Hand-over note after the visit

The customer is a young company, spun out of a university robotics lab. They want a walking humanoid robot with a realistic face, to greet visitors in exhibition halls and at open-air events. Their first users are waiting for it. They will take five a year, and expect to change things after each batch.

What they asked for:

- About 1.7 m tall in its cap, and no heavier than 75 kg. They will dress it in their own cap and scarf, so the crown and neck need not look real.
- It goes through an 800 mm doorway with its arms hanging.
- It walks on level floors and dry, dusty paving, and can stand on one leg.
- It has five-fingered hands, and each can hold 2 kg with the arm stretched out.
- The face looks at the person it talks to, blinks, smiles, raises its brows and moves its mouth with speech. It has to see that person, but no camera may show.
- It runs for two hours on a charge at an average draw of 550 W. Their chargers are for 48 V systems.
- One person can change the battery in ten minutes.
- It has a stop on the body and one by radio. If it is stopped, or loses power, with both feet down, it must stay standing with nobody holding it.
- Their hoist has two rope loops, and the robot hangs from these during walking trials.

Money: they can bear about 120,000 euros a robot in parts and shop work. There is very little for tooling up front, because the outside will probably change after the first events.

How it is made, and by whom, is up to us.

## Design

**What one leg has to carry**

I plan for 65 kg, of which each leg is about 10. On one leg, the standing hip holds 45 kg of body 110 mm to its side and the other leg 220 mm away: (45 × 0.11 + 10 × 0.22) × 9.81 = 70 N m about the fore-aft axis.

The knee is worst in a crouch. The ankle bends 35° up, so with a flat foot the knee comes 375 × sin 35° = 215 mm ahead of the ankle, at a knee angle near 68°. With the hip over the ankle, 55 kg above it and the thigh, one knee then holds about 120 N m. Sitting further back, over the heel, would take more than that, so the controller must keep the hip over the ankle. In the normal stance, with the knee bent 21°, it holds only about 39 N m.

**Legs that fit inside legs**

A rotary drive in the knee is the obvious choice. One strong enough has a size 25 high-torque strain-wave gear, rated 87 N m with a peak of 180. It is 107 mm across and 97.5 long, but the knee is only 90 mm wide over its plates. It would stick out on both sides, and its mass would swing with the leg.

So hip pitch, knee and ankle get linear units: a hollow motor turns the long nut of a roller screw, and the screw is the rod. The knee's unit is 50 mm across, with 4 mm lead, 96 mm stroke and 3.5 kN at peak. It works through a rocker and a coupler, because a rod pinned straight to the shin loses its lever as the knee folds. The linkage keeps about 54 mm in the stance, 47 at 68° and 41 at 110°. At peak that gives 3.5 kN × 47 mm = 164 N m in the crouch, of which I count on 160, against 120. The drive is rated for only 70 N m in the stance and about 61 in the crouch, so it can hold a deep crouch on one leg for moments only. The hip's unit is the same with a 59 mm stroke and one brake where the knee's has two, and shares caps, brake and force rings with the knee's. Its M8 stud is the thinnest part of either rod: 3.5 kN on 33 mm² is 107 MPa, little for bearing steel under a steady load. The thread's notch and the push and pull of each step aren't in that sum, so its fatigue must be worked out before release.

Two 38 mm units high in the shin work the ankle through cranks and heel rods. Together they pitch the foot, and against each other they roll it. Motors at the ankle would be simpler, but would put their mass where it swings most. The peak is 90 N m in pitch. Standing on the tip of the toe takes 638 N × 0.138 m = 88. The end of the heel would take 107, so the controller must keep the load off the last of it, and off the tip of the toe while the mass is only planned.

Hip roll and hip yaw stay rotary, since they lie in the pelvis, where there is width. Yaw takes the flat size 25 gear, 47 N m rated. Roll needs 70, so it gets the high-torque one.

The leg's frame is pairs of 8 mm plates in 7075, tied by bridges and shafts. Castings would need patterns, and five robots a year that keep changing will not pay for them. Plates are milled from two faces. Most pivots are plain bushes on steel shafts, with ball bearings at hip and knee. Wipers on the rods and lip seals in the gears keep dust out of screws and gears. The open socket bays in the rotary drives' covers stay a weak spot: they need dust caps, which aren't in the model yet.

**Trunk and arms**

Arms swing too far for linear units: the shoulder pitches through 150°. They get eight equal rotary drives, 70 mm across, rated 28 N m with a peak of 57. A stretched arm of 6.6 kg, with its centre taken 0.25 m out, and 2 kg in the palm 0.49 m out need 16 + 10 = 26 N m. The wrist servo gives 2 N m and needs 1.5 for the load, plus a little for the hand.

The shoulder pitch motors lie inside the torso's side plates, with only the gears outside. Outside altogether, they would add 48 mm a side and bring the width from 652 to about 750 mm. That is too tight in an 800 mm doorway for a robot that sways.

The battery follows from the draw: 48 V × 23 Ah = 1.1 kWh, which is 2.0 h at 550 W. It is the heaviest single part, so it sits between the side plates, just above the waist motor, on two rails, with its one plug in front. The computers, relays and power board are on one panel behind it, which comes out backward.

Each finger has a micro servo in the palm that winds a closing and an opening cord, and crossed cords curl the tip. Four fingers hooked under 2 kg carry 4.9 N each. At the end of a 40 mm bone that is 0.2 N m, against 0.29 rated.

**A face on cords**

A hard face with moving lips would be cheaper, but shows its joints when it smiles. I use a silicone skin about 2.8 mm thick, snapped onto a printed shell. The skin is the one visible piece that needs a mould. It ends under the cap, in the scarf and just behind the ears, which keeps that mould small.

Nine points of the skin must move, and eyes, lids and jaw fill much of the space behind them. So sixteen servos stand in two rows further back in the skull and pull by cords in sheaths. A seventeenth turns the jaw directly. The cameras are the pupils, and their cables leave through the eyeballs. Three servos move the neck. Its shaft runs in two bearings, so the yaw servo gives only torque.

**Covers and tooling**

The body has some twenty shapes of cover. A mould for each would use up the tooling money many times over, so they are printed in nylon powder, mostly 2.5 to 3 mm thick, and painted. A changed cover then costs only a new print. Where it works, one piece serves both sides: torso side, arm shell, shoulder hub.

**Standing without power**

A self-locking screw would hold the legs for nothing, but it wastes more than half of the motor's work, and the battery has no reserve. Instead all 21 large drives have spring-applied brakes. The knee has two, back to back behind its winding. Each holds 0.9 N m at the nut: 2π × 0.9 / 0.004 = 1.4 kN, or 76 N m in the stance and 66 in the crouch above. On two feet that crouch takes about 53 a knee, but on one leg 120, where a single brake would slip. Two hold 2 × 66 = 132. They leave 73 mm for the winding, which is enough, as the hip's gives the same peak with 45. The second brake takes 4 W a knee while the robot runs, and that has to come out of the same 550 W.

Any stop cuts neck and face at once and tells the computer to halt on both feet. After 3 s the contactor opens, whatever the computer does, and the brakes close.

**Cables**

Arm cables run from drive to drive, and pass through the hollow shoulder pitch and arm turn drives. Power and data for the legs go through the waist to a fused block in the pelvis, then through the hollow hip yaw drives. At the knee the leads cross outside, in an open loop. Most holes in metal that leads pass through are lined with polyamide.

**Assembly and service**

Motors and linear units are built and tried on the bench. The torso's frame goes onto the pelvis, then its electronics and covers onto the frame. Each leg is laid out on one plate and closed with the other, then hung on the pelvis by one axle and one shoulder screw. Arms and head follow. To change the battery, four screws free the chest shell, two the plug and four the pack.

**Against the brief**

- Height: met, 1,705 mm over the cap's button.
- Mass: not shown yet. 65 kg is the plan, against 75 allowed; the parts must be added up, and the robot is still to be weighed.
- Doorway: met, 652 mm across the elbows.
- One leg: met in the normal stance, with 70 of 87 N m rated at the hip and 39 of 70 at the knee. The ankle is rated for 12 N m in roll, so the weight must stay within 19 mm of its middle sideways. A deep crouch on one leg takes 120, which the knee gives only for moments. Walking and dust are to be tested.
- 2 kg a hand: open at the shoulder, with 26 of 28 N m. The arm's mass is an estimate and the margin is thin, so the mass must be worked out first, and a heavier arm would need a stronger drive. This and the grip are to be tested.
- Face: all the movements are there and no camera shows. Behind the ears, a strip of the grey printed skull stays bare between cap and scarf. How real it looks is to be tested.
- Two hours at 48 V: 2.0 h on paper, with no reserve, and only from a new pack drained to the end. Ageing takes from that, so it needs more than 23 Ah. To be tested. The pack's 13 cells in series charge to 54.6 V, and the customer must confirm that their chargers suit that.
- Battery in ten minutes: to be tested.
- Stops: met, a button on the back and a radio stop trip the same relay.
- Staying up when stopped: met on paper with the load near the ankles, but missed right back over the heels and out on the tips of the toes, where the ankles' brakes slip. In a crouch with the hips over the ankles, a knee's two brakes hold 132 N m, against 53 with both legs sharing the load and 120 with one leg carrying it all. Sitting back over the heels on both legs takes 53 × 383 / 215 = 94 a knee, and there the two hold 2 × 1.4 kN × 41 mm = 115. A single brake would slip in that pose, and in the crouch as soon as one leg carried two thirds of the load or more, and a stop can't lean on the controller alone. Before release, each knee must be tested in the crouch on one leg, on the hoist. Sitting back over the heels mostly on one leg is still too much for both brakes, so the controller must keep out of that. The ankles give way sooner than the knees. Each ankle unit's brake holds 2π × 0.25 / 0.002 = 0.79 kN, against 1.8 at peak, so an ankle holds 90 × 0.79 / 1.8 = 39 N m, and the end of the heels takes 107 / 2 = 54 on both legs, the tips of the toes 88 / 2 = 44. So the controller must also keep the load within 120 mm of the ankles, ahead or behind, or 60 mm when one leg carries it all. The brief allows no such limits: the ankle units need brakes of over 0.35 N m, or 0.7 for one leg, and the knees stronger ones too, unless the customer agrees to them, which is still to be asked. If power fails in mid-step it can still topple, so walking trials stay on the hoist. Before it walks at events, a barrier must keep visitors out of reach of a fall, 3 m from wherever it sets its feet. With an arm raised it measures 1.9 m from sole to fingertip, and the rest allows for a last step or a slide, which the walking trials must confirm. Visitors may come close only while it stands on both feet.
- Hoist: met for hanging, two eyes for 140 kg each. Catching a fall is to be tested, once its jerk on a single eye has been worked out.
- Tooling: one mould, for the skin, and some drilling jigs; not costed.
- Cost: not costed, so the 120,000 euros stay open until parts, shop work and mould are priced. Printed covers, milled plates, shared drives and pieces that serve both sides are there for its sake.

Two limits at the hip must still be checked against the walking gait. The leg lifts 53° forward, but with it raised the covers leave little room to turn or roll, so the controller must limit the three axes together. And the hip's peak torque falls to about 82 N m with the leg fully back.

design.py (build123d, millimetres) builds the pieces and their assembly, and ends with product, the parts list, where each made piece names the folder of its shop programs. Its other words: bodies: what moves as one, the first standing still; joins: how the copies of a body hold; joints: a tree, each at 0 in the pose drawn; loops: pins that close a linkage; couples: gears, screws, belts and cables; cables: drawn only; order: each copy with the way it comes from, and how far; show: about six seconds of the product at work; yearly: how many are made in a year; spec: the ratings, loads, sizes and flows of such a product; drives: what moves each axis; tools: tool points with their payload; balances: it walks, flies, swims or balances. Part 1 of 6:

FILE: design.py
"""Jingchu I: a 1.7 m biped with linear leg drives, five-fingered hands and a silicone face."""
from contextlib import contextmanager
from functools import cache
from math import acos, atan2, cos, degrees, exp, hypot, radians, sin
from types import SimpleNamespace as Sizes

from build123d import *


def circle_of(count, d, first=0):
    return [(d / 2 * cos(radians(first + 360 * k / count)), d / 2 * sin(radians(first + 360 * k / count))) for k in range(count)]


def turned_by(point, angle, about=(0, 0)):
    u, v, a = point[0] - about[0], point[1] - about[1], radians(angle)
    return about[0] + u * cos(a) - v * sin(a), about[1] + u * sin(a) + v * cos(a)

# ---- Skeleton. The robot faces -y; its left is +x.
HIP_X, HIP_DROP, THIGH, SHIN, ANKLE_Z = 110, 60, 400, 375, 60
SHOULDER_X, SHOULDER_Z, UPPER_ARM, FOREARM = 256, 1312, 212, 208
HEAD_AT = (0, -62, 1566)  # the middle of the head, level with the eyes
SPLAY, HIP_BEND, KNEE_BEND = 3.3, 10, 21  # the stance
ANKLE_BEND = KNEE_BEND - HIP_BEND
ARM_BACK, ARM_OUT, ARM_IN, ELBOW_BEND = 2, 4, 6, 52
ROLL_Z = ANKLE_Z + (HIP_DROP + THIGH * cos(radians(HIP_BEND)) + SHIN * cos(radians(ANKLE_BEND))) * cos(radians(SPLAY))

# ---- Skin. A row is (z, x0, x1, y0, y1, fullness in front, fullness behind): 0 is an ellipse
WALL, SEAM = 2.5, 0.3
CREASE, PANEL_STEP = 1.5, 0.8  # the chest stands proud of the belly, and the thigh's front panel lies below its edges
BELLY = [(947, -145, 145, -80, 106, 0.95, 0.75), (1106, -160, 160, -92, 118, 0.95, 0.75)]
CHEST = [BELLY[-1], (1200, -173, 173, -100, 122, 0.9, 0.75), (1283, -183, 183, -104, 122, 0.85, 0.75)]
CHEST_TOP, NECKLINE, DECK_GAP = CHEST[-1][0], (176, 21), 1  # in front the seam under the deck dips in an arc: its half width and its depth
DECK = [(1258, -180, 180, -103, 122, 0.85, 0.75), (CHEST_TOP, *CHEST[-1][1:]), (1335, -181, 181, -101, 116, 0.9, 0.65), (1372, -176, 176, -96, 106, 0.95, 0.6), (1384, -169, 169, -89, 99, 0.95, 0.6),
        (1392, -146, 146, -78, 88, 0.8, 0.55), (1398, -105, 105, -68, 72, 0.5, 0.5)]
PELVIS_FACE = [(0, 942, 0), (139, 942, 14), (170, 890, 30), (155, 828, 40), (109, 802, 45), (70, 822, 35), (54, 857, 10), (0, 857, 0)]  # x, z, corner radius
PELVIS_FRONT, LOBE_DISH = -76, (108, 860, 9, 0.5)  # the shallow dish in each lobe: x, z, radius, depth
RUMP = [(110, -172, 172, -61, 61, 0.8, 0.8), (145, -172, 172, -61, 61, 0.8, 0.8), (162, -170, 170, -59, 59, 0.8, 0.8), (174, -152, 152, -43, 43, 0.7, 0.7)]  # along y
THIGH_ROWS = [(-15, -51, 51, -17, 15, 1, 1), (8, -52, 52, -37, 27, 1, 1), (60, -52, 52, -55, 42, 1, 1), (110, -53, 54, -64, 64, 1, 0.9), (170, -56, 57, -68, 75, 1, 0.75),
              (230, -61, 62, -70, 77, 0.95, 0.6), (290, -74, 68, -72, 79, 0.95, 0.5), (356, -79, 72, -73, 75, 0.95, 0.5), (405, -79, 73, -58, 58, 0.9, 0.6), (440, -77, 71, -38, 34, 0.9, 0.7)]
SHIN_ROWS = [(24, -40, 40, -23, 14, 1, 1), (60, -42, 42, -31, 42, 1, 0.9), (120, -46, 46, -39, 62, 0.95, 0.8), (200, -50, 50, -44, 72, 0.95, 0.7), (270, -51, 51, -45, 72, 0.95, 0.7),
             (335, -50, 50, -42, 60, 1, 0.7)]
SOLE_OUTLINE = [(0, -138, 0), (44, -138, 35), (68, -84, 50), (44, -5, 80), (44, 85, 60), (58, 135, 20), (52, 168, 16), (0, 168, 0)]  # x, y, corner radius
TOE = [(16, -62, 62, -136, -14, 0.4, 0.2), (25, -59, 59, -130, -14.5, 0.4, 0.2), (37, -45, 45, -98, -15, 0.4, 0.3), (48, -29, 29, -50, -16, 0.5, 0.5)]
POD_R, POD_HALF, POD_IN, POD_NECK, POD_GAP, CAP_R = 54, 63, 65, 41, 6, 35
ARM_ROWS = [(-206, -49, 49, -35, 35, 1.05, 1.05), (-180, -49, 49, -35, 35, 1.05, 1.05), (-160, -49, 49, -35.5, 35.5, 1.05, 1.05), (-142, -47.5, 47.5, -38.5, 38.5, 1, 1), (-110, -46, 46, -40, 40, 1, 1),
            (-56, -45, 45, -40, 40, 1, 1)]
ELBOW_R, ELBOW_HALF = 42, 50.5
COLLAR_R, COLLAR_TOP, COLLAR_END, CUFF_R, CUFF_END = 43, -47, -76, 33, -196
SKULL = [(-119, -14, 14, -55, -30, 0.1, 0), (-113, -27, 27, -66, -8, 0.1, 0), (-100, -43, 43, -73, 20, 0.15, 0), (-80, -59, 59, -77, 48, 0.25, 0), (-60, -70, 70, -81, 68, 0.35, 0),
         (-35, -79, 79, -84, 86, 0.45, 0.1), (-10, -82, 82, -85, 95, 0.5, 0.1), (15, -83, 83, -88, 98, 0.5, 0.1), (45, -82, 82, -88, 97, 0.45, 0.1), (75, -77, 77, -82, 88, 0.35, 0.1),
         (100, -66, 66, -70, 72, 0.25, 0.1), (120, -46, 46, -49, 48, 0.1, 0.1), (131, -18, 18, -19, 19, 0, 0)]
# The features of the face: (x, z, half width, half height, rise), each on both sides.
FEATURES = [(0, -10, 8, 20, 2.6), (0, -30, 9, 13, 3.6), (0, -41, 10, 8, 4.2), (14, -44, 6, 6, 5.5), (0, -66, 17, 5, 2.6), (0, -77, 15, 5, 2.8), (0, -103, 18, 10, 1.8),
            (45, -32, 20, 18, 2.5), (32, 19, 22, 7, 2), (17, 2, 8, 9, -2.5), (35, 0, 13, 9, 1.2), (27, -72, 6, 8, -1.2)]
FACE_TOP, FACE_BACK, FACE_WALL = 66, 18, 2.8
CAP = [(0, -87, 87, -93, 103, 0.5, 0.1), (45, -86, 86, -93, 101.5, 0.5, 0.1), (75, -81, 81, -90, 92.5, 0.45, 0.1), (100, -70, 70, -80, 77, 0.3, 0.1), (121, -51, 51, -56, 53, 0.1, 0.1),
       (133, -26, 26, -27, 27, 0, 0)]
SCARF = [(1398, -108, 108, -92, 92, 0.3, 0.2), (1412, -119, 119, -106, 102, 0.3, 0.2), (1432, -111, 111, -108, 98, 0.2, 0.2), (1452, -114, 114, -126, 100, 0.2, 0.2),
         (1476, -104, 104, -140, 90, 0.2, 0.2), (1500, -105, 105, -150, 86, 0.2, 0.2), (1525, -99, 99, -150, 76, 0.2, 0.2), (1548, -94, 94, -150, 66, 0.2, 0.2)]
SCARF_ENDS = [([(-2, 1300, 4), (48, 1272, 4), (141, 1276, 4), (131, 1350, 80), (124, 1400, 60), (88, 1446, 10), (20, 1446, 10), (9, 1385, 60)], 0),  # outline (x, z), and how far it lies forward
              ([(56, 1250, 6), (78, 1243, 8), (100, 1248, 6), (98, 1320, 60), (82, 1420, 8), (38, 1420, 8), (40, 1340, 80)], 6)]
SCARF_DRAPE = [(-106, 1230), (-105, 1340, 60), (-100, 1378, 20), (-84, 1398), (-60, 1398), (-60, 1446), (-112, 1446, 14), (-123, 1400, 60), (-119, 1330, 100), (-115, 1230)]  # y, z

# ---- Fits and standard parts
PRESS, SLIP, BOND, RUN, LEAD = 0.05, 0.03, 0.06, 0.05, 0.5  # on the diameter; LEAD is the lead-in chamfer
LIGHT_PRESS, M6_OVER, N7_UNDER, F7_UNDER = 0.02, 0.01, 0.01, 0.02  # dowels are m6 and are pressed into N7 holes; shafts in plain bushes are f7
SHOULDER_SCREWS = {8: (6, 11, 13, 5.5), 10: (8, 13, 16, 7)}  # ISO 7379: thread, its length, the head's diameter and height
PITCH = {2: 0.4, 2.5: 0.45, 3: 0.5, 4: 0.7, 5: 0.8, 6: 1, 8: 1.25, 10: 1.5}
CLEAR = {2: 2.4, 2.5: 2.9, 3: 3.4, 4: 4.5, 5: 5.5, 6: 6.6, 8: 9}
CAP_HEAD = {2: 3.8, 2.5: 4.5, 3: 5.5, 4: 7, 5: 8.5, 6: 10, 8: 13}  # ISO 4762
SUNK_HEAD = 2.24  # ISO 10642, times the thread's diameter
BEARINGS = {"6803": (17, 26, 5), "6804": (20, 32, 7), "6805": (25, 37, 7), "6903": (17, 30, 7)}
SEATS = {number: outside - 0.02 for number, (_, outside, _) in BEARINGS.items()}  # N7
PIN_BOND, PIN_FREE = 0.1, 0.3  # in printed pieces, pins are bonded in one piece and free in the other
BOARD_T = 1.6

# ---- Rotary joints: z = 0 is the output face, the motor lies below, and the link's web between gear and motor
WAVE_T, WAVE_FREE, END_FLOAT = 1.5, 2.6, 0.5  # the wave washer behind the rotor's front bearing, as fitted and free, and the gap before that bearing
WAVE_NEWTONS = {"6804": 100, "6805": 200}  # as fitted: it keeps the rotor on its rear bearing's shoulder while the gear draws the wave generator in at peak torque


def rotary_sizes(**given):
    g = Sizes(**given)
    g.spigot, g.face = g.out + 1, -g.gear - g.web
    g.floor = g.face - 3.5
    g.disc = g.floor - g.stack - 1
    g.shield = g.disc - 8.5
    g.tail = g.shield - 1.5
    g.back = g.tail - 3
    g.board = g.back - 3.8
    g.front = -g.gear - WAVE_T - BEARINGS[g.bearing][2]  # the shaft's shoulder under the wave washer
    g.end = g.back - 13
    g.ring_holes, g.out_holes, g.cover_holes = circle_of(6, g.ring_pcd), circle_of(6, g.out_pcd, 30), circle_of(3, g.ring_pcd, 90)
    g.ring_dowels, g.out_dowels = circle_of(2, g.ring_pcd, 30), circle_of(2, g.out_pcd)
    g.lead_r, g.groove = g.stator / 2 + 2, g.disc + 2
    g.ring_seat = -3.5 - g.ring_m
    return g


ROLL = rotary_sizes(name="Hip roll", size="25 high-torque", d=107, gear=46, web=6, out=72, ring_pcd=96, ring_m=5, ring_screw=55, out_pcd=46, out_m=5, bearing="6805", stator=85, air=55, stack=15,
                    nose=22, room=87, stub=False, ring_pin=4, out_pin=6, rated=87, peak=180, grams=(700, 500, 140, 340, 130, 190))
LARGE = rotary_sizes(name="Large", size="25 flat", d=85, gear=37, web=6, out=60, ring_pcd=76, ring_m=4, ring_screw=45, out_pcd=46, out_m=5, bearing="6805", stator=68, air=43, stack=17,
                     nose=22, room=68, stub=False, ring_pin=4, out_pin=5, rated=47, peak=110, grams=(700, 340, 160, 250, 80, 130))
SMALL = rotary_sizes(name="Small", size="20 flat", d=70, gear=30, web=5, out=47, ring_pcd=62, ring_m=3, ring_screw=35, out_pcd=38, out_m=4, bearing="6804", stator=52, air=32, stack=13,
                     nose=19, room=55, stub=True, ring_pin=3, out_pin=4, rated=28, peak=57, grams=(340, 240, 70, 110, 30, 48))
RATIO, TUBE, TUBE_BORE, PILOT, PILOT_H, SHAFT_BORE = 100, 15, 13, 20, 3, 16
DRIVER_D, DRIVER_BORE, DRIVER_HOLES, DRIVER_LEDGE, PLUG_R, PLUG_HALF = 54, 17, [turned_by((24, 0), angle) for angle in (30, 140, 270)], 5, 21, 11
PHASES, SOCKET_MOUTH, LEAD_HOLE = {"U": -76, "V": 0, "W": 76}, 24.5, 2.15  # where each half bridge lies on the driver; the plated holes take leads of 1.5 mm2
LEAD_PADS = {phase: turned_by((19.9, -0.9), angle) for phase, angle in PHASES.items()} | {"+48V": (16, 11), "BRAKE": (19, 6)}
CODE_DISC, CODE_T, CODE_GAP, LEAD_WAY, COVER_BUSH, DOWEL_IN = 30, 1.2, 1.3, 7, 15, 5  # CODE_GAP: from the board; DOWEL_IN: how deep a dowel stands in each piece
CODE_HUB, CODE_SCREWS, CODE_SCREW_Z = (TUBE / 2 + 3, 3.9), (135, 225), 2.3  # the output disc's hub: its radius and its end, the angles of its M2 set screws and how far they lie from the tracks

# ---- Linear units: z = 0 is the tail's eye, whose pin lies along x, and the rod points up
ENCODER_D, ENCODER_PAD_R, LEAD_ROOM, CELL_T, NOSE_GAP, SENSOR_HOLE, CELL_HOLE, SLEEVE_D = 22, 8.6, 2.5, 4, 0.2, 3.6, 2.2, 5.5
NUT_FLOOR, REAR_BUFFER, BUFFER_GAP, BRAKE_DISC_T, BRAKE_GAP, RIB = 2, 3, 0.5, 1.5, 0.3, 6  # the rib in the barrel lies between brake and winding
CELL_LANE, BRAKE_LANE = -50, 120  # about the rod: where the nose ring's lead runs, and where the brake's leaves
PAIR_GAP = 3  # between the coils of the knee unit's two brakes, for their lead


def unit_sizes(brakes=1, **given):
    """The stroke runs from buffer to buffer, and begins where the eyes are the shortest way apart."""
    u = Sizes(brakes=brakes, **given)
    u.thread, u.stator = u.d - 3, u.d - 5
    u.ledge = u.lug + 4.5
    u.rear = u.ledge + 8
    u.seat = u.rear + NUT_FLOOR + REAR_BUFFER
    u.front = u.seat + u.stroke + u.head - BUFFER_GAP
    u.barrel = (u.lug + 6, u.front)
    u.disc = u.rear + BEARINGS[u.bearing][2] + 0.5
    u.coil = u.disc + BRAKE_DISC_T + BRAKE_GAP
    u.coil_end = u.coil + u.brake
    u.rib = u.coil_end + (brakes - 1) * (PAIR_GAP + u.brake)
    u.winding = (u.rib + RIB + (brakes - 1) * (BRAKE_GAP + BRAKE_DISC_T + 0.2), u.front - 9.5)  # a second brake's disc turns inside the rib
    u.motor_lead, u.sensor_lead, u.cell_lead = u.winding[0] - RIB / 2, u.ledge - 0.6, u.ledge - LEAD_ROOM / 2
    u.brake_lead = u.motor_lead if brakes == 1 else u.coil_end + PAIR_GAP / 2
    u.cells = (u.rear - CELL_T, u.front)  # a force ring lies behind each bearing: one takes the push, the other the pull
    u.crown = u.front + CELL_T
    u.tip = u.crown + u.guide + 5
    return u


# Each stroke ends 1 to 3 degrees outside its joint's range. The brake's length is given, and it holds the nut with so many N m; the knee has two, and the hip's unit is a short thigh unit with one.
THIGH_SIZE = dict(d=50, lug=14, lug_w=20, eye_r=13, eye_w=28, pin=10, bearing="6805", nut=17, rod=12, guide=10, air=33, lead=4, newtons=3500, brake=12, holds=0.9, coil_grams=80)
THIGH_UNIT = unit_sizes(brakes=2, name="Thigh unit", **THIGH_SIZE, neck=27, stud=10, stud_in=11, head=26, shortest=203, stroke=96, grams=(247, 88, 295, 175))
HIP_UNIT = unit_sizes(name="Hip unit", **THIGH_SIZE, neck=23, stud=8, stud_in=9, head=18, shortest=152, stroke=59, grams=(155, 53, 190, 125))
CALF_UNIT = unit_sizes(name="Calf unit", d=38, lug=11, lug_w=12, eye_r=9, eye_w=12, pin=8, bearing="6803", nut=12, rod=8, stud=6, guide=6, air=24, lead=2, newtons=1800, brake=9, holds=0.25,
                       coil_grams=30, neck=21, stud_in=7, head=22, shortest=125.5, stroke=37, grams=(78, 27, 80, 48))

# ---- Pelvis: its origin lies between the hips, on the roll axes
ROLL_FACE, YAW_FACE, WAIST_FACE, FLANGE = 55, -40, 58, 11
KEEL_HALF, KEEL_LOW, KEEL_FRONT, KEEL_REAR = 30, 14, -62, ROLL_FACE + ROLL.gear
KEEL_SCREWS = [(x, z) for x in (-20, 20) for z in (23, 49)]
KEEL_DOWELS, KEEL_DOWEL_D = [(x, 36) for x in (-23, 23)], 6  # in both ends: they line the front plate's bearings up with the roll gears
FRONT_PLATE_T, CRADLE_R, CRADLE_T, CRADLE_NOSE = 8, 48, 10, -61.5
COVER_SCREWS = [(s * x, z - round(ROLL_Z)) for s in (1, -1) for x, z in ((111, 930), (119, 843))]
RUMP_SCREWS = [(x, z) for x in (-48, 48) for z in (-20, 38)]
BUS_BLOCK, BUS_Z, ROLL_WAY, ROLL_WAY_D = (44, 26, 18), -6, (46, 10), 18
HIP_LEVER, HIP_PIN = (41, -19), 50  # y, z from the pitch axis, and the length of the shoulder screw there
HIP_RANGE = (-30, 53)  # the unit's buffers lie 1 degree further and give 1 more under its peak force; the thigh clears the pelvis cover up to 57
# ---- Thigh: its origin is the knee; places are (y, z)
THIGH_IN, PLATE_T, AXLE, HUB_R, WASHER_T, SHAFT_SEAT = 37, 8, 17, 10.5, 3.8, 4
THIGH_OUT = THIGH_IN + PLATE_T
HIP_ANCHOR, KNEE_ANCHOR, ROCKER_PIVOT, KNEE_EYE = (36, 211), (-20, 244), (19, 15), (-66, 24)
KNEE_WASHER = (18, 4)  # the bright head on each end of the knee rod's pin
BRIDGE_SCREWS = (17, 31)  # from the knee anchor's pin, away from its unit
CRANK_NOTCH = [(70, 207.5), (0, 195.5, 150), (-49, 153.5, 12.5), (70, 102)]  # in the inner plate: the long crank's rod end swings in here when the knee folds
LEG_DRIVER, LEG_DRIVER_AT, LEG_DRIVER_LEDGE = (76, 54), (2, 321), (8, 1.5)
LEG_PLUGS = {"in": (-33, 9.3), "out": (-33, -9.3), "motor A": (33, 9.3), "motor B": (33, -9.3), "sensor A": (-8, 22.5), "sensor B": (-8, -22.5), "insole": (-21, -22.5),
             "CAN in": (-26, 22.5), "CAN out": (-18.5, 22.5), "brake A": (-19.5, 3.5), "brake B": (-19.5, -14)}
LEG_DRIVER_HOLES = [(a * (LEG_DRIVER[0] / 2 - 4), b * (LEG_DRIVER[1] / 2 - 4)) for a in (-1, 1) for b in (-1, 1)]
THIGH_POSTS, CHEEK_POSTS = [(-24, 110), (4, 275)], [(-12, 370), (12, 370)]
HAM_POSTS = {1: [(39, 185), (37, 270)], -1: [(39, 228), (37, 270)]}  # on the outer and on the inner plate
THIGH_SPLIT, THIGH_TOP, HAM_LOW, HAM_ARCH, WINDOW_HALF, WINDOW_TOP, HIP_GAP = 26, 356, 124, 210, 40.5, 172, (-63, 56)
HAM_EDGE = {1: 48, -1: 43}  # behind this the thigh is open below its arch: the long crank and its rod end swing in there when the knee folds
THIGH_SCOOP, SCOOP_BEVEL = [(HIP_GAP[0], 359), (HIP_GAP[0] + 6, 353), (HIP_GAP[1], 357.5), (HIP_GAP[1], 380), (HIP_GAP[0], 380)], 30  # x, z: the shell's upper edge falls toward the inner side
THIGH_PANEL = [(0, 150), (WINDOW_HALF - 1, 150), (WINDOW_HALF + 1, 230), (50, 290), (53, THIGH_TOP + 1), (0, THIGH_TOP + 1)]  # x, z
CHEEK_RELIEF = [(-90, 378), (-29, 396, 14), (-27, 436, 8), (16, 436, 8), (37, 389, 30), (66, 362), (90, 362), (90, 450), (-90, 450)]  # y, z
# ---- Shin: its origin is the ankle
SHIN_IN = 28
SHIN_OUT = SHIN_IN + PLATE_T
COUPLER_PIVOT, CRANK_Y, CRANK_LEVER, CRANK_ARM, CRANK_SET = (-34, 341), 17, 32, 147, 15
CRANK_Z = {"Long": 292, "Short": 175}
CRANK_IN, BLADE_IN, CRANK_STEP = 20, 26, (50, 64)  # the inner faces of a crank's arm and of the long one's blade, and where along the arm the two overlap
CALF_ANCHOR, CALF_SCREWS, CALF_DOWELS, CALF_DOWEL_D, CALF_FORK = (49, 148), [(4, 93), (4, 113)], [(-10, 103), (18, 103)], 6, 12.5
SHIN_ANCHOR, ANCHOR_REACH, ANCHOR_TURN, CRANK_CHEEK, CRANK_PIN = (-17, 319), 22, 112, 15, 30
ANCHOR_SCREW = turned_by((SHIN_ANCHOR[0], SHIN_ANCHOR[1] - ANCHOR_REACH), ANCHOR_TURN, SHIN_ANCHOR)
TRUNNION_D, TRUNNION, TRUNNION_HEAD = 12, 17.4, (18, 2.5)
SHIN_POSTS, SHIN_BACK = [(0, 45), (-18, 240)], 42
# ---- Foot: its origin lies on the floor under the ankle
SOLE_T, FOOT_TOP, LUG_Y, LUG_T, LUG_R, LUG_SCREW = 6, 16, 13, 10, 14, 13
HEEL_PIN, HEEL_HALF, ROD_X, ROD_D = (145, 31), 32, 39, 12
ROD_ENDS = {8: Sizes(reach=32, head=12, race=8, ball=9, width=14, shank=12, stud=14), 6: Sizes(reach=30, head=10, race=6.8, ball=6.4, width=9, shank=10, stud=11)}  # by thread and bore
HEEL_END, TOP_ENDS = 8, {"Long": 6, "Short": 8}  # the long rod's upper end is the slim one, which passes inside the thigh's shell
HEEL_SCREWS, TOE_SCREWS, INSOLE_LEAD, INSOLE_HOLE = [(0, 48), (-13, 112), (13, 112)], [(-30, -62), (30, -62), (0, -92)], (0, 28.5), 5.5
COUPLER_ON_THIGH = turned_by((COUPLER_PIVOT[0], COUPLER_PIVOT[1] - SHIN), KNEE_BEND)
COUPLER = hypot(KNEE_EYE[0] - COUPLER_ON_THIGH[0], KNEE_EYE[1] - COUPLER_ON_THIGH[1])
ROD_LENGTH = {"Long": 291, "Short": 175}

# ---- Torso frame, in heights above the floor
BASE_Z, FRAME_IN, FRAME_OUT, FRAME_Y, TOP_Z, PANEL_T = 976, 128, 136, 62, 1367, 3
FRAME_LOW, TOP_T = BASE_Z + LARGE.web, 8
FRAME_EDGE_SCREWS = [(s * (FRAME_IN + FRAME_OUT) / 2, y) for s in (1, -1) for y in (-48, 0, 48)]
BATTERY, BATTERY_HALF, BATTERY_EAR, RAIL_W, RAIL_H = (-FRAME_Y, 36, 1056, 1256), FRAME_IN - 1, 3, 12, 12
BATTERY_SCREWS = [(s * (FRAME_IN + FRAME_OUT) / 2, z) for s in (1, -1) for z in (1080, 1232)]
BATTERY_PLUG, BATTERY_PLUG_AT, PLUG_NOSE = (44, 26, 16), (-62, 1200), (36, 18, 9)  # on the pack's front, behind the chest shell
RAIL_SCREWS = [(y, BATTERY[2] - RAIL_H / 2) for y in (-38, 38)]
PANEL_SCREWS = [(s * (FRAME_IN + FRAME_OUT) / 2, z) for s in (1, -1) for z in (1025, 1180, 1340)]
TORSO_POSTS, TORSO_SPLIT, DECK_POSTS = [(46, 1000), (46, 1205)], 22, [(x, y) for x in (-105, 105) for y in (-42, 50)]
LIFT_EYE, EYE_THREAD, NECK_Y, NECK_HOLE, SHOULDER_HOLE = (152, 30), 13, -25, 44, 58
HATCH_TOP, HATCH_POSTS = 1366, [(x, z) for x in (-50, 50) for z in (1295, 1345)]
CONTROLS, CONTROL_PAD, CONTROL_D = {"Power switch": (20, 1240), "Charge socket": (20, 1210)}, (118.5, 122.5), 16  # on the back cover
POWER_BOARD, POWER_AT, STANDOFF = (150, 90), (0, 1052), 8
POWER_HOLES = [(a * (POWER_BOARD[0] / 2 - 5), b * (POWER_BOARD[1] / 2 - 5)) for a in (-1, 1) for b in (-1, 1)]
FAN, FAN_PITCH, FANS_AT, STOP_AT = 60, 50, [(-90, 1322), (90, 1322)], (72, 1240)
# The bought boxes on the panel: x, z, the face (1 behind it, -1 before it), then width, height, depth.
BOXES = {"Contactor": (-82, 1140, 1, 44, 44, 38), "Main fuse": (-15, 1140, 1, 42, 22, 20), "Logic converter": (72, 1140, 1, 76, 56, 22), "Motion computer": (-55, 1232, 1, 104, 84, 32),
         "Face converter": (0, 1310, 1, 52, 36, 18), "Stop button": (*STOP_AT, 1, 44, 44, 40), "Vision computer": (0, 1305, -1, 92, 86, 36),
         "Safety relay": (-103, 1072, 1, 36, 50, 16), "Brake chopper": (103, 1072, 1, 36, 56, 16), "Servo relay": (80, 1193, 1, 28, 22, 22)}
EAR, IMU_AT, IMU, WAY_D = 6, (-80, -20), (36, 36, 14), 20
PANEL_WAYS = {"pelvis": (-104, 1025), "waist": (104, 1025), "battery": (0, 1108), "vision": (34, 1278), "left arm": (116, 1280), "right arm": (-119, 1280), "controls": (20, 1203)}
POWER_PLUGS = {"plus": (-50, -31), "minus": (-30, -31), "pelvis plus": (-46, 34), "pelvis minus": (-22, 34), "chopper": (50, -22), "waist": (40, 33), "left arm": (62, 0), "right arm": (-62, 0),
               "logic": (16, -35), "return": (46, -35)}
NECK_TOP, NECK_SHOULDER, NECK_BEARINGS = TOP_Z + 45, TOP_Z + TOP_T + 4, (TOP_Z + 13, TOP_Z + 35)  # the neck shaft's ends and its bearings' lower faces
NECK_TUBE, NECK_FLANGE, NECK_FLANGE_T, NECK_SCREWS = 43, 62, 4, circle_of(4, 53, 45)

# ---- Shoulder and upper arm: the origin is the middle of the shoulder, x outward
FORK, CHEEK_T, TONGUE_R, TONGUE_HALF, TONGUE_FOOT, FOOT_T = 39.5, 6, 42, 10.5, -64, 8
HUB_X, HUB_BAR, HUB_HALF = FRAME_OUT + SMALL.gear - SHOULDER_X, (-61, -47), 22
HUB_SCREWS, HUB_DOWELS, HUB_DOWEL_D, POD_POST = [(-54, z) for z in (-11, 11)], [(-54, z) for z in (-21, 21)], 5, (-54, 17)
TURN_WEB, BLOCK_HALF, BLOCK_SCREW, ARM_POSTS = TONGUE_FOOT - SMALL.gear, 36, 25.5, [(0, -112), (0, -144)]
BLOCK_DOWEL, BLOCK_DOWEL_D = 17.5, 4
TONGUE_SCREWS, TONGUE_DOWELS = [p for p in circle_of(6, SMALL.out_pcd) if abs(p[1]) > 1], circle_of(2, SMALL.out_pcd, 30)
# ---- Forearm: the origin is the elbow
TWIST_D, TWIST_TOP, TWIST_END, TWIST_HOLES, COLLAR_SCREWS, COLLAR_WAY, COLLAR_HOLE = 56, -69, -136, circle_of(4, 47), circle_of(4, 2, 45), 31.5, 5.5
# ---- Servo of wrist and neck: the origin lies on its axis, which is y, midway between horn and idler; its case reaches up
SERVO_W, SERVO_D, SERVO_NOSE, SERVO_TAIL, HORN_D, HORN_T, HORN_SCREWS = 28.5, 34, 11.25, 35.25, 20.5, 3, circle_of(4, 16, 45)
EAR_T, CARRIER_T, HAND_SUPPLY = 3.5, 5.5, (10, 24, 36.5, 59.5)  # the supply's thickness and width, and its ends along the carrier
SERVO_SIDES, SERVO_FEET, CARRIER = [(y, 28) for y in (-6, 6)], [(x, y) for x in (-11, 11) for y in (-8, 32)], 69
# ---- Hand: the origin is the wrist, the left palm faces -x and the thumb lies toward -y
PALM = [(-77, -13, 17, -39.5, 39.5, 0.9, 0.9), (-55, -13.5, 18, -40.5, 40.5, 0.9, 0.9), (-34, -13.5, 17.5, -39.5, 39.5, 0.9, 0.9), (-20, -12, 14, -26, 26, 0.8, 0.8)]
KNUCKLE_Z, FINGERS, PALM_SPLIT, BACK_SCREWS = -89, {"index": -27, "middle": -9, "ring": 9, "little": 27}, 12.3, [(y, -27) for y in (-14, 14)]
THUMB_AT, THUMB_TILT, FIST, THUMB_BEND, FINGER_RANGE = (-29, -30, -42), 30, 72, 45, 80
# ---- Finger: the origin is its knuckle, x the back of the hand and z the way to the wrist
PHALANX, FINGER_R, FINGER_HALF, FINGER_IN, LUG_HALF, PULLEY_R, FINGER_SERVO, BAY_END = 40, 7, 8.3, 5.6, 3, 4.5, (6.8, 0, 26), 56
DRIVE_R, TIP_BEND, TIP_END = 6, (-17, -17, -10), (-13, -40, 5.6)  # the bone's pulleys, and the circles of the fingertip's gripping side
PAD, PALM_LAND, PALM_PAD_Z, CORD_LANE = (14, 10, 1), -12.5, -66, 1.5
ROLLER_R, ROLLER_W, ROLLER_Z, ROLLER_CHEEK, DRUM_RELIEF = 2.5, 6, 13.8, 6.2, (34.5, 1.5)  # two rollers lie between cheeks in each bay; the half width and depth of the cover's relief over the drums

# ---- Neck and head: the origin is the middle of the head
GIMBAL, BULKHEAD, CROWN_LOW, MASK_LOW = 46, (4, 8), -40, -68
NECK_PITCH_Z = NECK_TOP + CARRIER
ROLL_AT = (NECK_Y - HEAD_AT[1], NECK_PITCH_Z + GIMBAL - HEAD_AT[2])  # y, z
BANK_Z, CLAMP_Z = (24, 62), 49
MASK_SCREWS, CROWN_SCREWS, CLAMP_SCREWS = [(s * x, z) for s in (1, -1) for x, z in ((64, 40), (60, -32))], [(s * 63, -8) for s in (1, -1)], [(s * x, CLAMP_Z) for s in (1, -1) for x in (14, 42)]
MICRO_W, MICRO_BACK, MICRO_FRONT, MICRO_H, MICRO_TAB, MICRO_HOLES, SPLINE_TOP, DRUM_R = 8, -6, 17.5, 17, 4.5, (-8.3, 19.8), 4.5, 6
SPLINE_D, SPLINE_TEETH, DRUM_CORE, CORD_D, CORD_HOLE, SHEATH_D, RAIL_DROP = 4, 25, 4, 0.8, 1.2, 2, 9  # RAIL_DROP: from a drum's shaft to the rail that holds its sheaths
ROLLER_SHAFT, ROLLER_PIN = 76, 20  # the rollers' shaft across the palm, and the thumb's pin
DRUM_GROOVE = 2.75  # from the servo's top to the middle of its drum's groove
ROLLER_X = FINGER_SERVO[0] + DRUM_GROOVE - ROLLER_R - CORD_D / 2  # a finger's cords run onto their rollers in the groove's plane
BANK = [(14 * k - 49, z) for z in BANK_Z for k in range(8)]  # x, z of the face servos' shafts
EYE_X, EYE_Y, EYE_R, LID_R, LID_T, IRIS_R = 34, -67, 13.5, 14, 1.2, 6
EYE_EAR, EYE_HUB, HUB_T = (7, 10.5), 10.7, 2.8
CAMERA_T, EYE_WAY, EYE_WAY_SLOPE, EYE_WAY_D = 6.5, (2.6, -3.6), (0.1, -0.5), 2.5  # x and z where the camera's cable leaves it, and how they change along y
LIDS = {"upper": (24, 60, 16.7), "lower": (-26, -40, 13.7)}  # the edge's angle above the gaze, the lid's span, where its hub begins
CORD_LEVERS, LID_HORN, EYE_GROOVE_Z = {"turn": 11, "tilt": 21.5, "lid": 7}, 8, 5.3
STOP_BEAMS, STOP_HALF, LID_STOPS = {1: (16, 21), -1: (-15, -24)}, 20.5, (2, 14)  # the faces of the beams over and under the eyes, and how far behind the eyes' axis the lids' sheaths stand in them
JAW_AT, JAW_IN, JAW_OUT, MOUTH_Z, CHIN, SPEAKER, SPEAKER_Z = (-8, -42), 33, 37, -71.5, (-106, -82), (28, 6), -40
CHIN_STUDS = [(s * 12, -63, -96) for s in (1, -1)]
PULLS = {"inner brow": (17, -77, 24), "outer brow": (47, -66, 24), "cheek": (44, -61, -35), "mouth corner": (21, -68, -63), "upper lip": (0, -71, -62)}  # the inner ends of the skin's anchors
ANCHOR_D, PULL_TRAVEL, PULL_GUIDE = 4.5, 6, 13  # each anchor slides up a slot in the face shell, toward a guide above it
STUDS, STUD_D, CONTROLLER, SHELF_Z = [(s * x, y, z) for s in (1, -1) for x, y, z in ((32, -74, 52), (30, -68, -44))], 6, (44, 30, 9), 88


# ================================================================ Skin: the outer bodies that shells and covers are cut from
def quarter(a, b, full):
    """Control points of a quarter outline from (a, 0) to (0, b)."""
    k, m = 0.414 + 0.486 * full, 0.776 + 0.224 * full
    return [(a, 0), (a, k * b), (m * a, m * b), (k * a, b), (0, b)]


def section(z, x0, x1, y0, y1, front, back):
    x, y, a, b = (x0 + x1) / 2, (y0 + y1) / 2, (x1 - x0) / 2, (y1 - y0) / 2
    quarters = [quarter(a, b, back), quarter(-a, b, back)[::-1], quarter(-a, -b, front), quarter(a, -b, front)[::-1]]
    return Wire([Edge.make_bezier(*[(x + u, y + v, z) for u, v in q]) for q in quarters])


def even(rows, count):
    """Rows at even steps, on curves that pass through the given ones and never overshoot them."""
    steps = [hypot(b[0] - a[0], max(abs(v - u) for u, v in zip(a[1:5], b[1:5]))) for a, b in zip(rows, rows[1:])]
    rates = [[(v - u) / h for u, v in zip(a, b)] for a, b, h in zip(rows, rows[1:], steps)]
    slopes = [rates[0], *([2 * p * q / (p + q) if p * q > 0 else 0 for p, q in zip(a, b)] for a, b in zip(rates, rates[1:])), rates[-1]]
    out = []
    for i in range(count):
        s, k = i * sum(steps) / (count - 1), 0
        while k < len(steps) - 1 and s > steps[k]:
            s, k = s - steps[k], k + 1
        t, h = s / steps[k], steps[k]
        out.append(tuple((1 + 2 * t) * (1 - t) ** 2 * a + t * (1 - t) ** 2 * h * p + t * t * (3 - 2 * t) * b + t * t * (t - 1) * h * q
                         for a, b, p, q in zip(rows[k], rows[k + 1], slopes[k], slopes[k + 1])))
    return out


def inset(rows, wall):
    """The rows of the surface that lies a wall's thickness further in."""
    out = []
    for k, (z, x0, x1, y0, y1, *full) in enumerate(rows):
        a, b = rows[max(k - 1, 0)], rows[min(k + 1, len(rows) - 1)]
        slopes = [(b[i] - a[i]) / (b[0] - a[0]) * way for i, way in ((1, -1), (2, 1), (3, -1), (4, 1))]
        rise = wall * sum(s / hypot(1, s) for s in slopes) / 4
        d = [wall * hypot(1, s) - rise * s for s in slopes]
        out.append((z + rise, x0 + d[0], x1 - d[1], y0 + d[2], y1 - d[3], *full))
    return out


def body(rows, wall=0, shut=False, past=1):
    """A smooth solid through rows. With wall, the room inside it: this runs past both ends, or stops under the top if that is shut."""
    rows = even(rows, min(3 * len(rows) - 4, 20))
    if wall:
        low, high = rows[0][0] - past, rows[-1][0] + (-wall if shut else past)
        rows = inset(rows, wall)
        rows = [(low, *rows[0][1:]), *rows[1:-1], (high, *rows[-1][1:])]
    return Solid.make_loft([section(*r) for r in rows])


def block(x0, x1, y0, y1, z0, z1, mode=Mode.ADD):
    """A box between six planes."""
    with Locations(((x0 + x1) / 2, (y0 + y1) / 2, (z0 + z1) / 2)):
        Box(abs(x1 - x0), abs(y1 - y0), abs(z1 - z0), mode=mode)


def outline(corners):
    """A face through corners (u, v) or (u, v, radius)."""
    face = Face(Wire.make_polygon([c[:2] for c in corners]))
    for c in corners:
        if len(c) > 2 and c[2]:
            face = face.fillet_2d(c[2], [face.vertices().sort_by_distance((*c[:2], 0))[0]])
    return face if face.normal_at().Z > 0 else -face


def both_sides(half):
    """The corners of an outline that is symmetric about u = 0, from those of one half."""
    return [c for c in half if c[0]] + [(-c[0], *c[1:]) for c in half[::-1] if c[0]]


def torso_body(wall=0):
    if not wall:
        z, x0, x1, y0, y1, *full = CHEST[0]
        return body(BELLY).fuse(body([(z, x0 - CREASE, x1 + CREASE, y0 - CREASE, y1 + CREASE, *full), *CHEST[1:]]))
    low, mid, *high = inset([BELLY[0], *CHEST], wall)
    return body([(BELLY[0][0] - 1, *low[1:]), mid]).fuse(body([mid, high[0], (CHEST[-1][0] + 1, *high[1][1:])]))


def face_section(z, x0, x1, y0, y1, front, back, relief):
    """A level through the head, with the features raised on its front half."""
    y, a, b = (y0 + y1) / 2, x1, (y1 - y0) / 2
    curve, points = Edge.make_bezier(*quarter(a, -b, front)), []
    for k in range(17):
        s = k / 16
        p = curve.position_at(1 - 0.42 * s - 0.58 * s ** 3)
        rise = sum(h * exp(-((p.X - side * u) / w) ** 2 - ((z - v) / t) ** 2) for u, v, w, t, h in FEATURES for side in (1, -1))
        points.append((p.X, y + p.Y - relief * rise * (1 - s ** 4), z))
    points = [(-u, v, z) for u, v, z in points[:0:-1]] + points
    rear = [Edge.make_bezier(*[(u, y + v, z) for u, v in q]) for q in (quarter(a, b, back), quarter(-a, b, back)[::-1])]
    return Wire([Edge.make_spline(points, [(0, -1, 0), (0, 1, 0)], parameters=list(range(33))), *rear])


@cache
def face_body(wall=0):
    rows = even(SKULL[:10], 50)
    if wall:
        rows = inset(rows, wall)
        rows = [(SKULL[0][0] + wall, *rows[0][1:]), *rows[1:]]
    return Solid.make_loft([face_section(*r, relief=0.85 if wall else 1) for r in rows])


def make_cap():
    """A bought six-panel cap."""
    rim = Plane((0, 0, 33), x_dir=(1, 0, 0), z_dir=(0, 0.28, 1))
    with BuildPart() as visor:
        with BuildSketch(Plane((0, -93, 61), x_dir=(1, 0, 0), z_dir=(0, -1, -0.36))):
            with Locations((0, -112)):
                Circle(112)
                Circle(109, mode=Mode.SUBTRACT)
            Rectangle(170, 90, mode=Mode.INTERSECT)
        extrude(amount=80, both=True)
        extrude(outline([(-83, -30), (-80, -136, 62), (80, -136, 62), (83, -30)]), amount=100, mode=Mode.INTERSECT)
    with BuildPart() as part:
        add(body(CAP))
        split(bisect_by=rim)
        with BuildPart(mode=Mode.SUBTRACT):  # the panels' seams
            with PolarLocations(0, 3, angular_range=180):
                Box(1.5, 240, 300)
            add(body(CAP, 0.7, shut=True), mode=Mode.SUBTRACT)
        add(visor.part)
        with Locations((0, 0, CAP[-1][0] + 2)):
            Cylinder(8, 8)
        fillet(part.edges().group_by(Axis.Z)[-1], 3.5)
        add(body(CAP, 2, shut=True), mode=Mode.SUBTRACT)
    return part.part


def make_scarf():
    """A bought scarf, wound twice round the neck, with its ends over the chest."""
    with BuildPart() as part:
        add(body(SCARF))
        split(bisect_by=Plane((0, -135, 1442), x_dir=(1, 0, 0), z_dir=(0, -0.9, 1)), keep=Keep.BOTTOM)
        for front, forward in SCARF_ENDS:
            with BuildPart() as end:
                slab(outline(front), "y", -140, -60)
                slab(Pos(-forward, 0) * outline(SCARF_DRAPE), "x", -20, 160, Mode.INTERSECT)
        add(Pos(HEAD_AT) * body([(z - 4, x0 - 5, x1 + 5, y0 - 9, y1 + 6, *full) for z, x0, x1, y0, y1, *full in SKULL[:8]]), mode=CUT)
        slab(disc(50, 0, NECK_Y), "z", 1390, 1600, CUT)
    return part.part


# ================================================================ Features that many pieces share
X, Y, Z = Vector(1, 0, 0), Vector(0, 1, 0), Vector(0, 0, 1)
CUT = Mode.SUBTRACT


def spun(profile):
    """The solid of a profile (r, z) or (r, z, chamfer) about the z axis."""
    points = []
    for before, (r, z, *edge), after in zip(profile[-1:] + profile[:-1], profile, profile[1:] + profile[:1]):
        here = Vector(r, 0, z)
        points += [here + (Vector(p[0], 0, p[1]) - here).normalized() * edge[0] for p in (before, after)] if edge else [here]
    return Solid.revolve(Face(Wire.make_polygon(points)), 360, Axis.Z)


def lathe(profile, mode=Mode.ADD, at=Location()):
    add(at * spun(profile), mode=mode)


def on_lane(angle, r=1, z=0):
    """A point, or a direction, at an angle about the z axis."""
    return Vector(*turned_by((r, 0), angle), z)


def facing(point, out):
    """A place whose z axis points along out."""
    return Plane(point, x_dir=Y if abs(Vector(out).X) > 0.9 else X - Vector(out).normalized() * Vector(out).normalized().X, z_dir=out).location


def slab(face, axis, start, end, mode=Mode.ADD):
    """Extrudes a face that is drawn in the two other axes, in their alphabetical order, from start to end along this one."""
    plane = {"x": Plane.YZ.offset(start), "y": Plane.XZ.offset(-start), "z": Plane.XY.offset(start)}[axis]
    extrude(plane * face, amount=abs(end - start), dir={"x": X, "y": Y, "z": Z}[axis] * (1 if end > start else -1), mode=mode)


def disc(r, u=0, v=0):
    return Pos(u, v) * Face(Wire.make_circle(r))


def rounded(u0, u1, v0, v1, r):
    return outline([(u0, v0, r), (u1, v0, r), (u1, v1, r), (u0, v1, r)])


def belt(*circles):
    """The face inside a belt that runs anticlockwise round circles (u, v, r); a negative r presses on it from outside."""
    spans = []
    for (u, v, r), (p, q, s) in zip(circles, circles[1:] + circles[:1]):
        turn = atan2(q - v, p - u) - acos((r - s) / hypot(p - u, q - v))
        spans.append((Vector(u + r * cos(turn), v + r * sin(turn)), Vector(p + s * cos(turn), q + s * sin(turn))))
    edges = []
    for (a, b), (c, _) in zip(spans, spans[1:] + spans[:1]):
        edges += [Edge.make_line(a, b), Edge.make_tangent_arc(b, b - a, c)]
    return Face(Wire(edges))


def drill(points, out, profile):
    """Takes a hole of the profile (diameter, depth) away at each point, from the side that out points to."""
    tool = spun([(0, 0), *[(d / 2, -depth) for d, depth in profile], *([(0, -profile[-1][1])] if profile[-1][0] else [])])
    add([facing(p, out) * tool for p in points], mode=CUT)


def plain(d, depth):
    return [(d, 0), (d, depth)]


def seat(d, depth, through=0, to=0):
    """A reamed or bored seat with its lead-in, and a smaller hole on through the shoulder."""
    return [(d + 2 * LEAD, 0), (d, LEAD), (d, depth), *([(through, depth), (through, to)] if through else [])]


def reamed(d, depth):
    """A blind reamed hole with its lead-in; its drill goes deeper."""
    core = round(d - 0.3, 1)
    return [*seat(d, depth, core, depth + 0.5), (0, depth + 0.5 + 0.3 * core)]


def dowel_seat(d, depth):
    """The hole that a dowel of the other piece slides into."""
    return reamed(d + SLIP, depth + 0.5)


def tapped(m, depth):
    core, end = round(m - PITCH[m], 1), depth + 2 * PITCH[m] + 0.5
    return [(m, 0), (m, depth), (core, depth), (core, end), (0, end + 0.3 * core)]


def sunk(m, depth):
    return [(SUNK_HEAD * m, 0), (CLEAR[m], (SUNK_HEAD * m - CLEAR[m]) / 2), (CLEAR[m], depth)]


def counterbored(m, down, depth):
    return [(CAP_HEAD[m] + 1, 0), (CAP_HEAD[m] + 1, down), (CLEAR[m], down), (CLEAR[m], depth)]


def posts(points, out, d=11, length=90):
    """Round posts that start at the points and run outward."""
    return [Solid.make_cylinder(d / 2, length, Plane(facing(p, out))) for p in points]


def post_holes(points, out, m=3, floor=WALL, length=90):
    """The counterbored screw holes of such posts."""
    drill([Vector(p) + Vector(out) * length for p in points], out, counterbored(m, length - floor, length + 1))


def mirrored(shape, side):
    with BuildPart() as part:
        add(shape if side > 0 else shape.mirror(Plane.YZ))
    return part.part


# ================================================================ Standard parts
def ring(bore, outside, low, high, edge=0):
    with BuildPart() as part:
        lathe([(bore / 2, low), (outside / 2, low, edge), (outside / 2, high, edge), (bore / 2, high)] if edge else [(bore / 2, low), (outside / 2, low), (outside / 2, high), (bore / 2, high)])
    return part.part


def screw(head, m, length, key, top, deep):
    with BuildPart() as part:
        lathe([(0, -length), (m / 2, -length, 0.12 * m), *head, (0, top)])
        with BuildSketch(Plane.XY.offset(top)):
            RegularPolygon(key / 2, 6, major_radius=False)
        extrude(amount=-deep, mode=CUT)
    return part.part


def cap_screw(m, length):
    return screw([(m / 2, 0), (CAP_HEAD[m] / 2, 0), (CAP_HEAD[m] / 2, m, 0.1 * m)], m, length, 0.8 * m, m, 0.55 * m)


def sunk_screw(m, length):
    return screw([(m / 2, -0.62 * m), (SUNK_HEAD * m / 2, 0)], m, length, 0.63 * m, 0, 0.4 * m)


def set_screw(m, length):
    return screw([(m / 2, 0)], m, length, 0.45 * m, 0, 0.55 * m)


def tapping_screw(d, length):
    with BuildPart() as part:
        lathe([(0, -length), (0.1 * d, -length), (d / 2, 0.8 * d - length), (d / 2, 0), (0.95 * d, 0), (0.95 * d, 0.83 * d, 0.3 * d), (0, 0.83 * d)])
    return part.part


def dowel(d, length):
    return ring(0, d, 0, length, 0.1 * d)


def hard_dowel(d, length):
    return ring(0, d + M6_OVER, 0, length, 0.1 * d)


def shoulder_screw(d, length):
    m, threaded, head, high = SHOULDER_SCREWS[d]
    r = (d - SLIP) / 2
    return screw([(m / 2, -length), (r, -length, 0.3), (r, 0), (head / 2, 0), (head / 2, high, 0.6)], m, length + threaded, d / 2, high, 0.6 * high)


def hexagon_nut(m, flats, high):
    with BuildPart() as part:
        with BuildSketch():
            RegularPolygon(flats / 2, 6, major_radius=False)
            Circle(m / 2, mode=CUT)
        extrude(amount=high)
    return part.part


def bush(d, length):
    bore, outside = (d + SLIP) / 2, (d + 2 + PRESS) / 2
    with BuildPart() as part:
        lathe([(bore, 0, 0.3), (outside, 0, 0.3), (outside, length, 0.3), (bore, length, 0.3)])
    return part.part


def lead_sleeve(hole, length):
    return ring(hole - 0.5, hole - BOND, -length, 0)


def edge_bush(hole, wall):
    """Lines a cable hole; its barbs are left off"""
    r = hole / 2
    with BuildPart() as part:
        lathe([(r - 0.7, -wall), (r + 0.04, -wall, 0.3), (r + 0.04, 0), (r + 1.5, 0), (r + 1.5, 1.2, 0.5), (r - 0.7, 1.2, 0.5)])
    return part.part


def inner_ring(number):
    bore, outside, width = BEARINGS[number]
    return ring(bore, bore + (outside - bore) / 3 - 0.15, 0, width)


def outer_ring(number):
    bore, outside, width = BEARINGS[number]
    return ring(bore + (outside - bore) / 3 + 0.15, outside, 0, width, 0.3)


# ================================================================ Rotary joint
def gear_ring(g):
    """Circular spline and outer race of the bought strain-wave gear."""
    with BuildPart() as part:
        lathe([(g.spigot / 2, -g.gear, LEAD), (g.d / 2, -g.gear, LEAD), (g.d / 2, -3, LEAD), (g.out / 2 + RUN, -3), (g.out / 2 + RUN, -14), (g.spigot / 2, -14)])
        drill([(*p, -3) for p in g.ring_holes], Z, [(CAP_HEAD[g.ring_m] + 0.5, 0), (CAP_HEAD[g.ring_m] + 0.5, g.ring_m + 0.5), (CLEAR[g.ring_m], g.ring_m + 0.5), (CLEAR[g.ring_m], g.gear)])
        drill([(*p, -g.gear) for p in g.ring_dowels], -Z, dowel_seat(g.ring_pin, DOWEL_IN + 1))
    return part.part


def gear_output(g):
    """Its flexspline, inner race and output flange."""
    with BuildPart() as part:
        lathe([(PILOT / 2, 0, LEAD), (g.out / 2, 0, LEAD), (g.out / 2, 2.5 - g.gear), (g.out / 2 - 0.6, 2.5 - g.gear), (g.out / 2 - 0.6, -15), (SHAFT_BORE / 2, -15), (SHAFT_BORE / 2, -8), (PILOT / 2, -8)])
        drill([(*p, 0) for p in g.out_holes], Z, plain(g.out_m, 12))
        drill([(*p, 0) for p in g.out_dowels], Z, seat(g.out_pin, DOWEL_IN))
    return part.part


def wave_generator(g):
    bore, hub, cam = g.nose / 2, BEARINGS[g.bearing][0] / 2 + 1.5, (g.out - 1.3) / 2
    with BuildPart() as part:
        lathe([(bore, END_FLOAT - g.gear), (hub, END_FLOAT - g.gear), (hub, 2.5 - g.gear), (cam, 2.5 - g.gear, LEAD), (cam, 11.5 - g.gear, LEAD), (bore, 11.5 - g.gear)])
    return part.part

def lead_way(g):
    """The groove that takes the motor's leads past the brake, seen along the axis."""
    return rounded(g.stator / 2 - 12, g.lead_r + LEAD_WAY / 2, -LEAD_WAY / 2, LEAD_WAY / 2, 3.4)


def motor_blank(g):
    """The housing as it leaves the lathe."""
    outer = SEATS[g.bearing] / 2
    with BuildPart() as part:
        lathe([(outer - 1.5, 1.5 - g.gear), ((g.spigot - SLIP) / 2, 1.5 - g.gear, LEAD), ((g.spigot - SLIP) / 2, g.face), (g.d / 2, g.face, LEAD), (g.d / 2, g.tail, LEAD),
               (g.stator / 2, g.tail, LEAD), (g.stator / 2, g.floor), (outer, g.floor, LEAD), (outer, -g.gear), (outer - 1.5, -g.gear)])
    return part.part


def motor_housing(g):
    with BuildPart() as part:
        add(motor_blank(g))
        slab(lead_way(g), "z", g.tail, g.groove, CUT)
        drill([(*p, g.face) for p in g.ring_holes], Z, tapped(g.ring_m, g.face - g.ring_seat + g.ring_screw + 1.5))
        drill([(*p, g.tail) for p in g.cover_holes], -Z, tapped(3, 11))
    return part.part


def wave_washer(number):
    """Presses on the inner ring alone. Its waves are left off"""
    bore = BEARINGS[number][0]
    return ring(bore + 0.3, bore + 3.5, 0, WAVE_T)


def stator(g):
    return ring(g.air, g.stator - BOND, g.floor - g.stack, g.floor, LEAD)


def rotor(g):
    return ring(BEARINGS[g.bearing][0] + 3 + BOND, g.air - 1, g.disc, g.floor - 1)


def brake_disc(g):
    return ring(BEARINGS[g.bearing][0] + 3 + BOND, g.stator - 4, g.disc - 2, g.disc)


def brake_coil(g):
    return ring(BEARINGS[g.bearing][1] + 5 + BOND, g.stator - 4, g.shield, g.disc - 2.3, LEAD)


def rotor_shaft(g):
    """Hollow; the wave generator is pressed on its nose, rotor and brake disc are bonded between the bearings.
    The rear bearing is pressed on and locates it; the front one slides on it, steel on steel, against a wave washer."""
    journal, slide, bore = (BEARINGS[g.bearing][0] + 0.01) / 2, (BEARINGS[g.bearing][0] - SLIP) / 2, SHAFT_BORE / 2
    nose, front, rear, end = (g.nose + LIGHT_PRESS) / 2, g.front, g.back + 8, g.board + CODE_GAP + CODE_T
    with BuildPart() as part:
        lathe([(bore, 11.5 - g.gear), (nose, 11.5 - g.gear, 0.3), (nose, END_FLOAT - g.gear), (slide, END_FLOAT - g.gear, 0.3), (slide, front), (journal + 1.495, front, 0.3), (journal + 1.495, rear, 0.3),
               (journal, rear), (journal, end, 0.3), (bore, end)])
    return part.part


def shield_blank(g):
    """The end shield as it leaves the lathe: one spigot centres it in the housing, the other centres the cover."""
    outer, hub, spigot, pilot = SEATS[g.bearing] / 2, BEARINGS[g.bearing][1] / 2 + 2.5, (g.stator - SLIP) / 2, (g.room - SLIP) / 2
    with BuildPart() as part:
        lathe([(outer, g.back + 8.5, LEAD), (hub, g.back + 8.5, LEAD), (hub, g.shield), (spigot, g.shield, LEAD), (spigot, g.tail), (g.d / 2, g.tail, LEAD), (g.d / 2, g.back, LEAD),
               (pilot, g.back), (pilot, g.back - 1.5, 0.3), (DRIVER_D / 2, g.back - 1.5), (DRIVER_D / 2, g.board, 0.3), (DRIVER_D / 2 - DRIVER_LEDGE, g.board), (DRIVER_D / 2 - DRIVER_LEDGE, g.back),
               (outer - 1.5, g.back), (outer - 1.5, g.back + 1), (outer, g.back + 1)])
    return part.part


def end_shield(g):
    with BuildPart() as part:
        add(shield_blank(g))
        block(-g.d, -PLUG_R + 4, -PLUG_HALF, PLUG_HALF, g.board, g.back, CUT)  # the socket on the driver's underside
        block(PLUG_R - 4, g.d, -LEAD_WAY / 2 - 1, LEAD_WAY / 2 + 1, g.board, g.back, CUT)
        drill([(g.lead_r, 0, g.back)], -Z, plain(LEAD_WAY, g.shield - g.back))  # motor and brake leads, outside the brake
        drill([(*p, g.back) for p in g.cover_holes], -Z, plain(CLEAR[3], 3))
        drill([(*p, g.board) for p in DRIVER_HOLES], -Z, tapped(2, 5.4))
    return part.part


def make_cover_bush():
    return edge_bush(COVER_BUSH, 2)


def rotor_code_disc(g):
    """Two multipole tracks on a steel carrier, whose rim is bonded over the shaft's end."""
    face, rim = g.board + CODE_GAP, (BEARINGS[g.bearing][0] + BOND) / 2
    with BuildPart() as part:
        lathe([(SHAFT_BORE / 2, face), (CODE_DISC / 2, face), (CODE_DISC / 2, g.back - 0.2), (rim, g.back - 0.2), (rim, face + CODE_T), (SHAFT_BORE / 2, face + CODE_T)])
    return part.part


def make_output_code_disc():
    """Its tracks face the driver. Its hub slides on the wire tube and has two set screws, so that it comes off again and frees driver and motor."""
    bore, (r, end) = (TUBE + SLIP) / 2, CODE_HUB
    with BuildPart() as part:
        lathe([(bore, 0, 0.3), (CODE_DISC / 2, 0), (CODE_DISC / 2, -CODE_T), (r, -CODE_T), (r, -end), (bore, -end)])
        for angle in CODE_SCREWS:
            drill([on_lane(angle, r, -CODE_SCREW_Z)], on_lane(angle), plain(2, r - bore + 0.5))
    return part.part


def wire_tube(g):
    """Turns with the output: it is the next link's pilot, shields the cables from the rotor, and carries the output encoder's disc."""
    head, end = (PILOT + PRESS) / 2, g.board - BOARD_T - CODE_GAP - CODE_HUB[1]
    with BuildPart() as part:
        lathe([(TUBE_BORE / 2, PILOT_H, LEAD), (head - PRESS, PILOT_H, LEAD), (head - PRESS, 0), (head, -1), (head, -8, LEAD), (TUBE / 2, -8), (TUBE / 2, end, 0.3), (TUBE_BORE / 2, end)])
    return part.part


def cover_blank(g):
    """The cover as it leaves the lathe. The small one has a stub for the support bearing of a fork, the large ones a hole for a cable bush."""
    bore = (TUBE_BORE if g.stub else COVER_BUSH) / 2
    stub = [(10, g.end), (10, g.end - 0.5), (8.505, g.end - 0.5), (8.505, g.end - 5.5, LEAD), (bore, g.end - 5.5, LEAD)] if g.stub else [(bore, g.end, 0.3)]
    with BuildPart() as part:
        lathe([(g.room / 2, g.back, LEAD), (g.d / 2, g.back, LEAD), (g.d / 2, g.end, 0.3), *stub, (bore, g.end + 2), (g.room / 2, g.end + 2)])
    return part.part


def motor_cover(g):
    """Both of the driver's sockets lie in its open bay, so that finished leads are plugged in with the cover on."""
    with BuildPart() as part:
        add(cover_blank(g))
        block(-g.d, -PLUG_R - 1, -PLUG_HALF, PLUG_HALF, g.end, g.back, CUT)
        slab(lead_way(g), "z", g.end + 2, g.back, CUT)
        drill([(*p, g.end) for p in g.cover_holes], -Z, sunk(3, 13))
    return part.part


def driver_blank():
    """The board as it is routed."""
    with BuildPart() as part:
        Cylinder(DRIVER_D / 2, BOARD_T, align=(Align.CENTER, Align.CENTER, Align.MIN))
        drill([(0, 0, BOARD_T)], Z, plain(DRIVER_BORE, BOARD_T))
        drill([(x, -y, BOARD_T) for x, y in DRIVER_HOLES], Z, plain(2.2, BOARD_T))
        slab(rounded(DRIVER_D / 2 - 2.5, DRIVER_D, -LEAD_WAY / 2, LEAD_WAY / 2, 1.5), "z", 0, BOARD_T, CUT)  # the motor's leads come up here
    return part.part


def make_joint_driver():
    with BuildPart() as part:
        add(driver_blank())
        drill([(*LEAD_PADS[phase], BOARD_T) for phase in PHASES], Z, plain(LEAD_HOLE, BOARD_T))
    return part.part


def web_holes(g, place, thick=None):
    """The bore, dowel holes and bolt holes of a link's web, whose gear side lies at place."""
    out = Plane(place).z_dir
    drill([place.position], out, seat(g.spigot, thick or g.web))
    drill([(place * Pos(p)).position for p in g.ring_holes], out, plain(CLEAR[g.ring_m], thick or g.web))
    drill([(place * Pos(p)).position for p in g.ring_dowels], out, seat(g.ring_pin - N7_UNDER, thick or g.web))


def flange_holes(g, place, thick, bore=TUBE_BORE):
    """The pilot, dowel holes and countersunk holes of a link that is bolted to an output face at place."""
    out = Plane(place).z_dir
    drill([place.position], -out, seat(PILOT, PILOT_H + 0.5, bore, thick))
    drill([(place * Pos(*p, thick)).position for p in g.out_holes], out, sunk(g.out_m, thick))
    drill([(place * Pos(p)).position for p in g.out_dowels], -out, dowel_seat(g.out_pin, DOWEL_IN if thick > 2 * DOWEL_IN else thick))
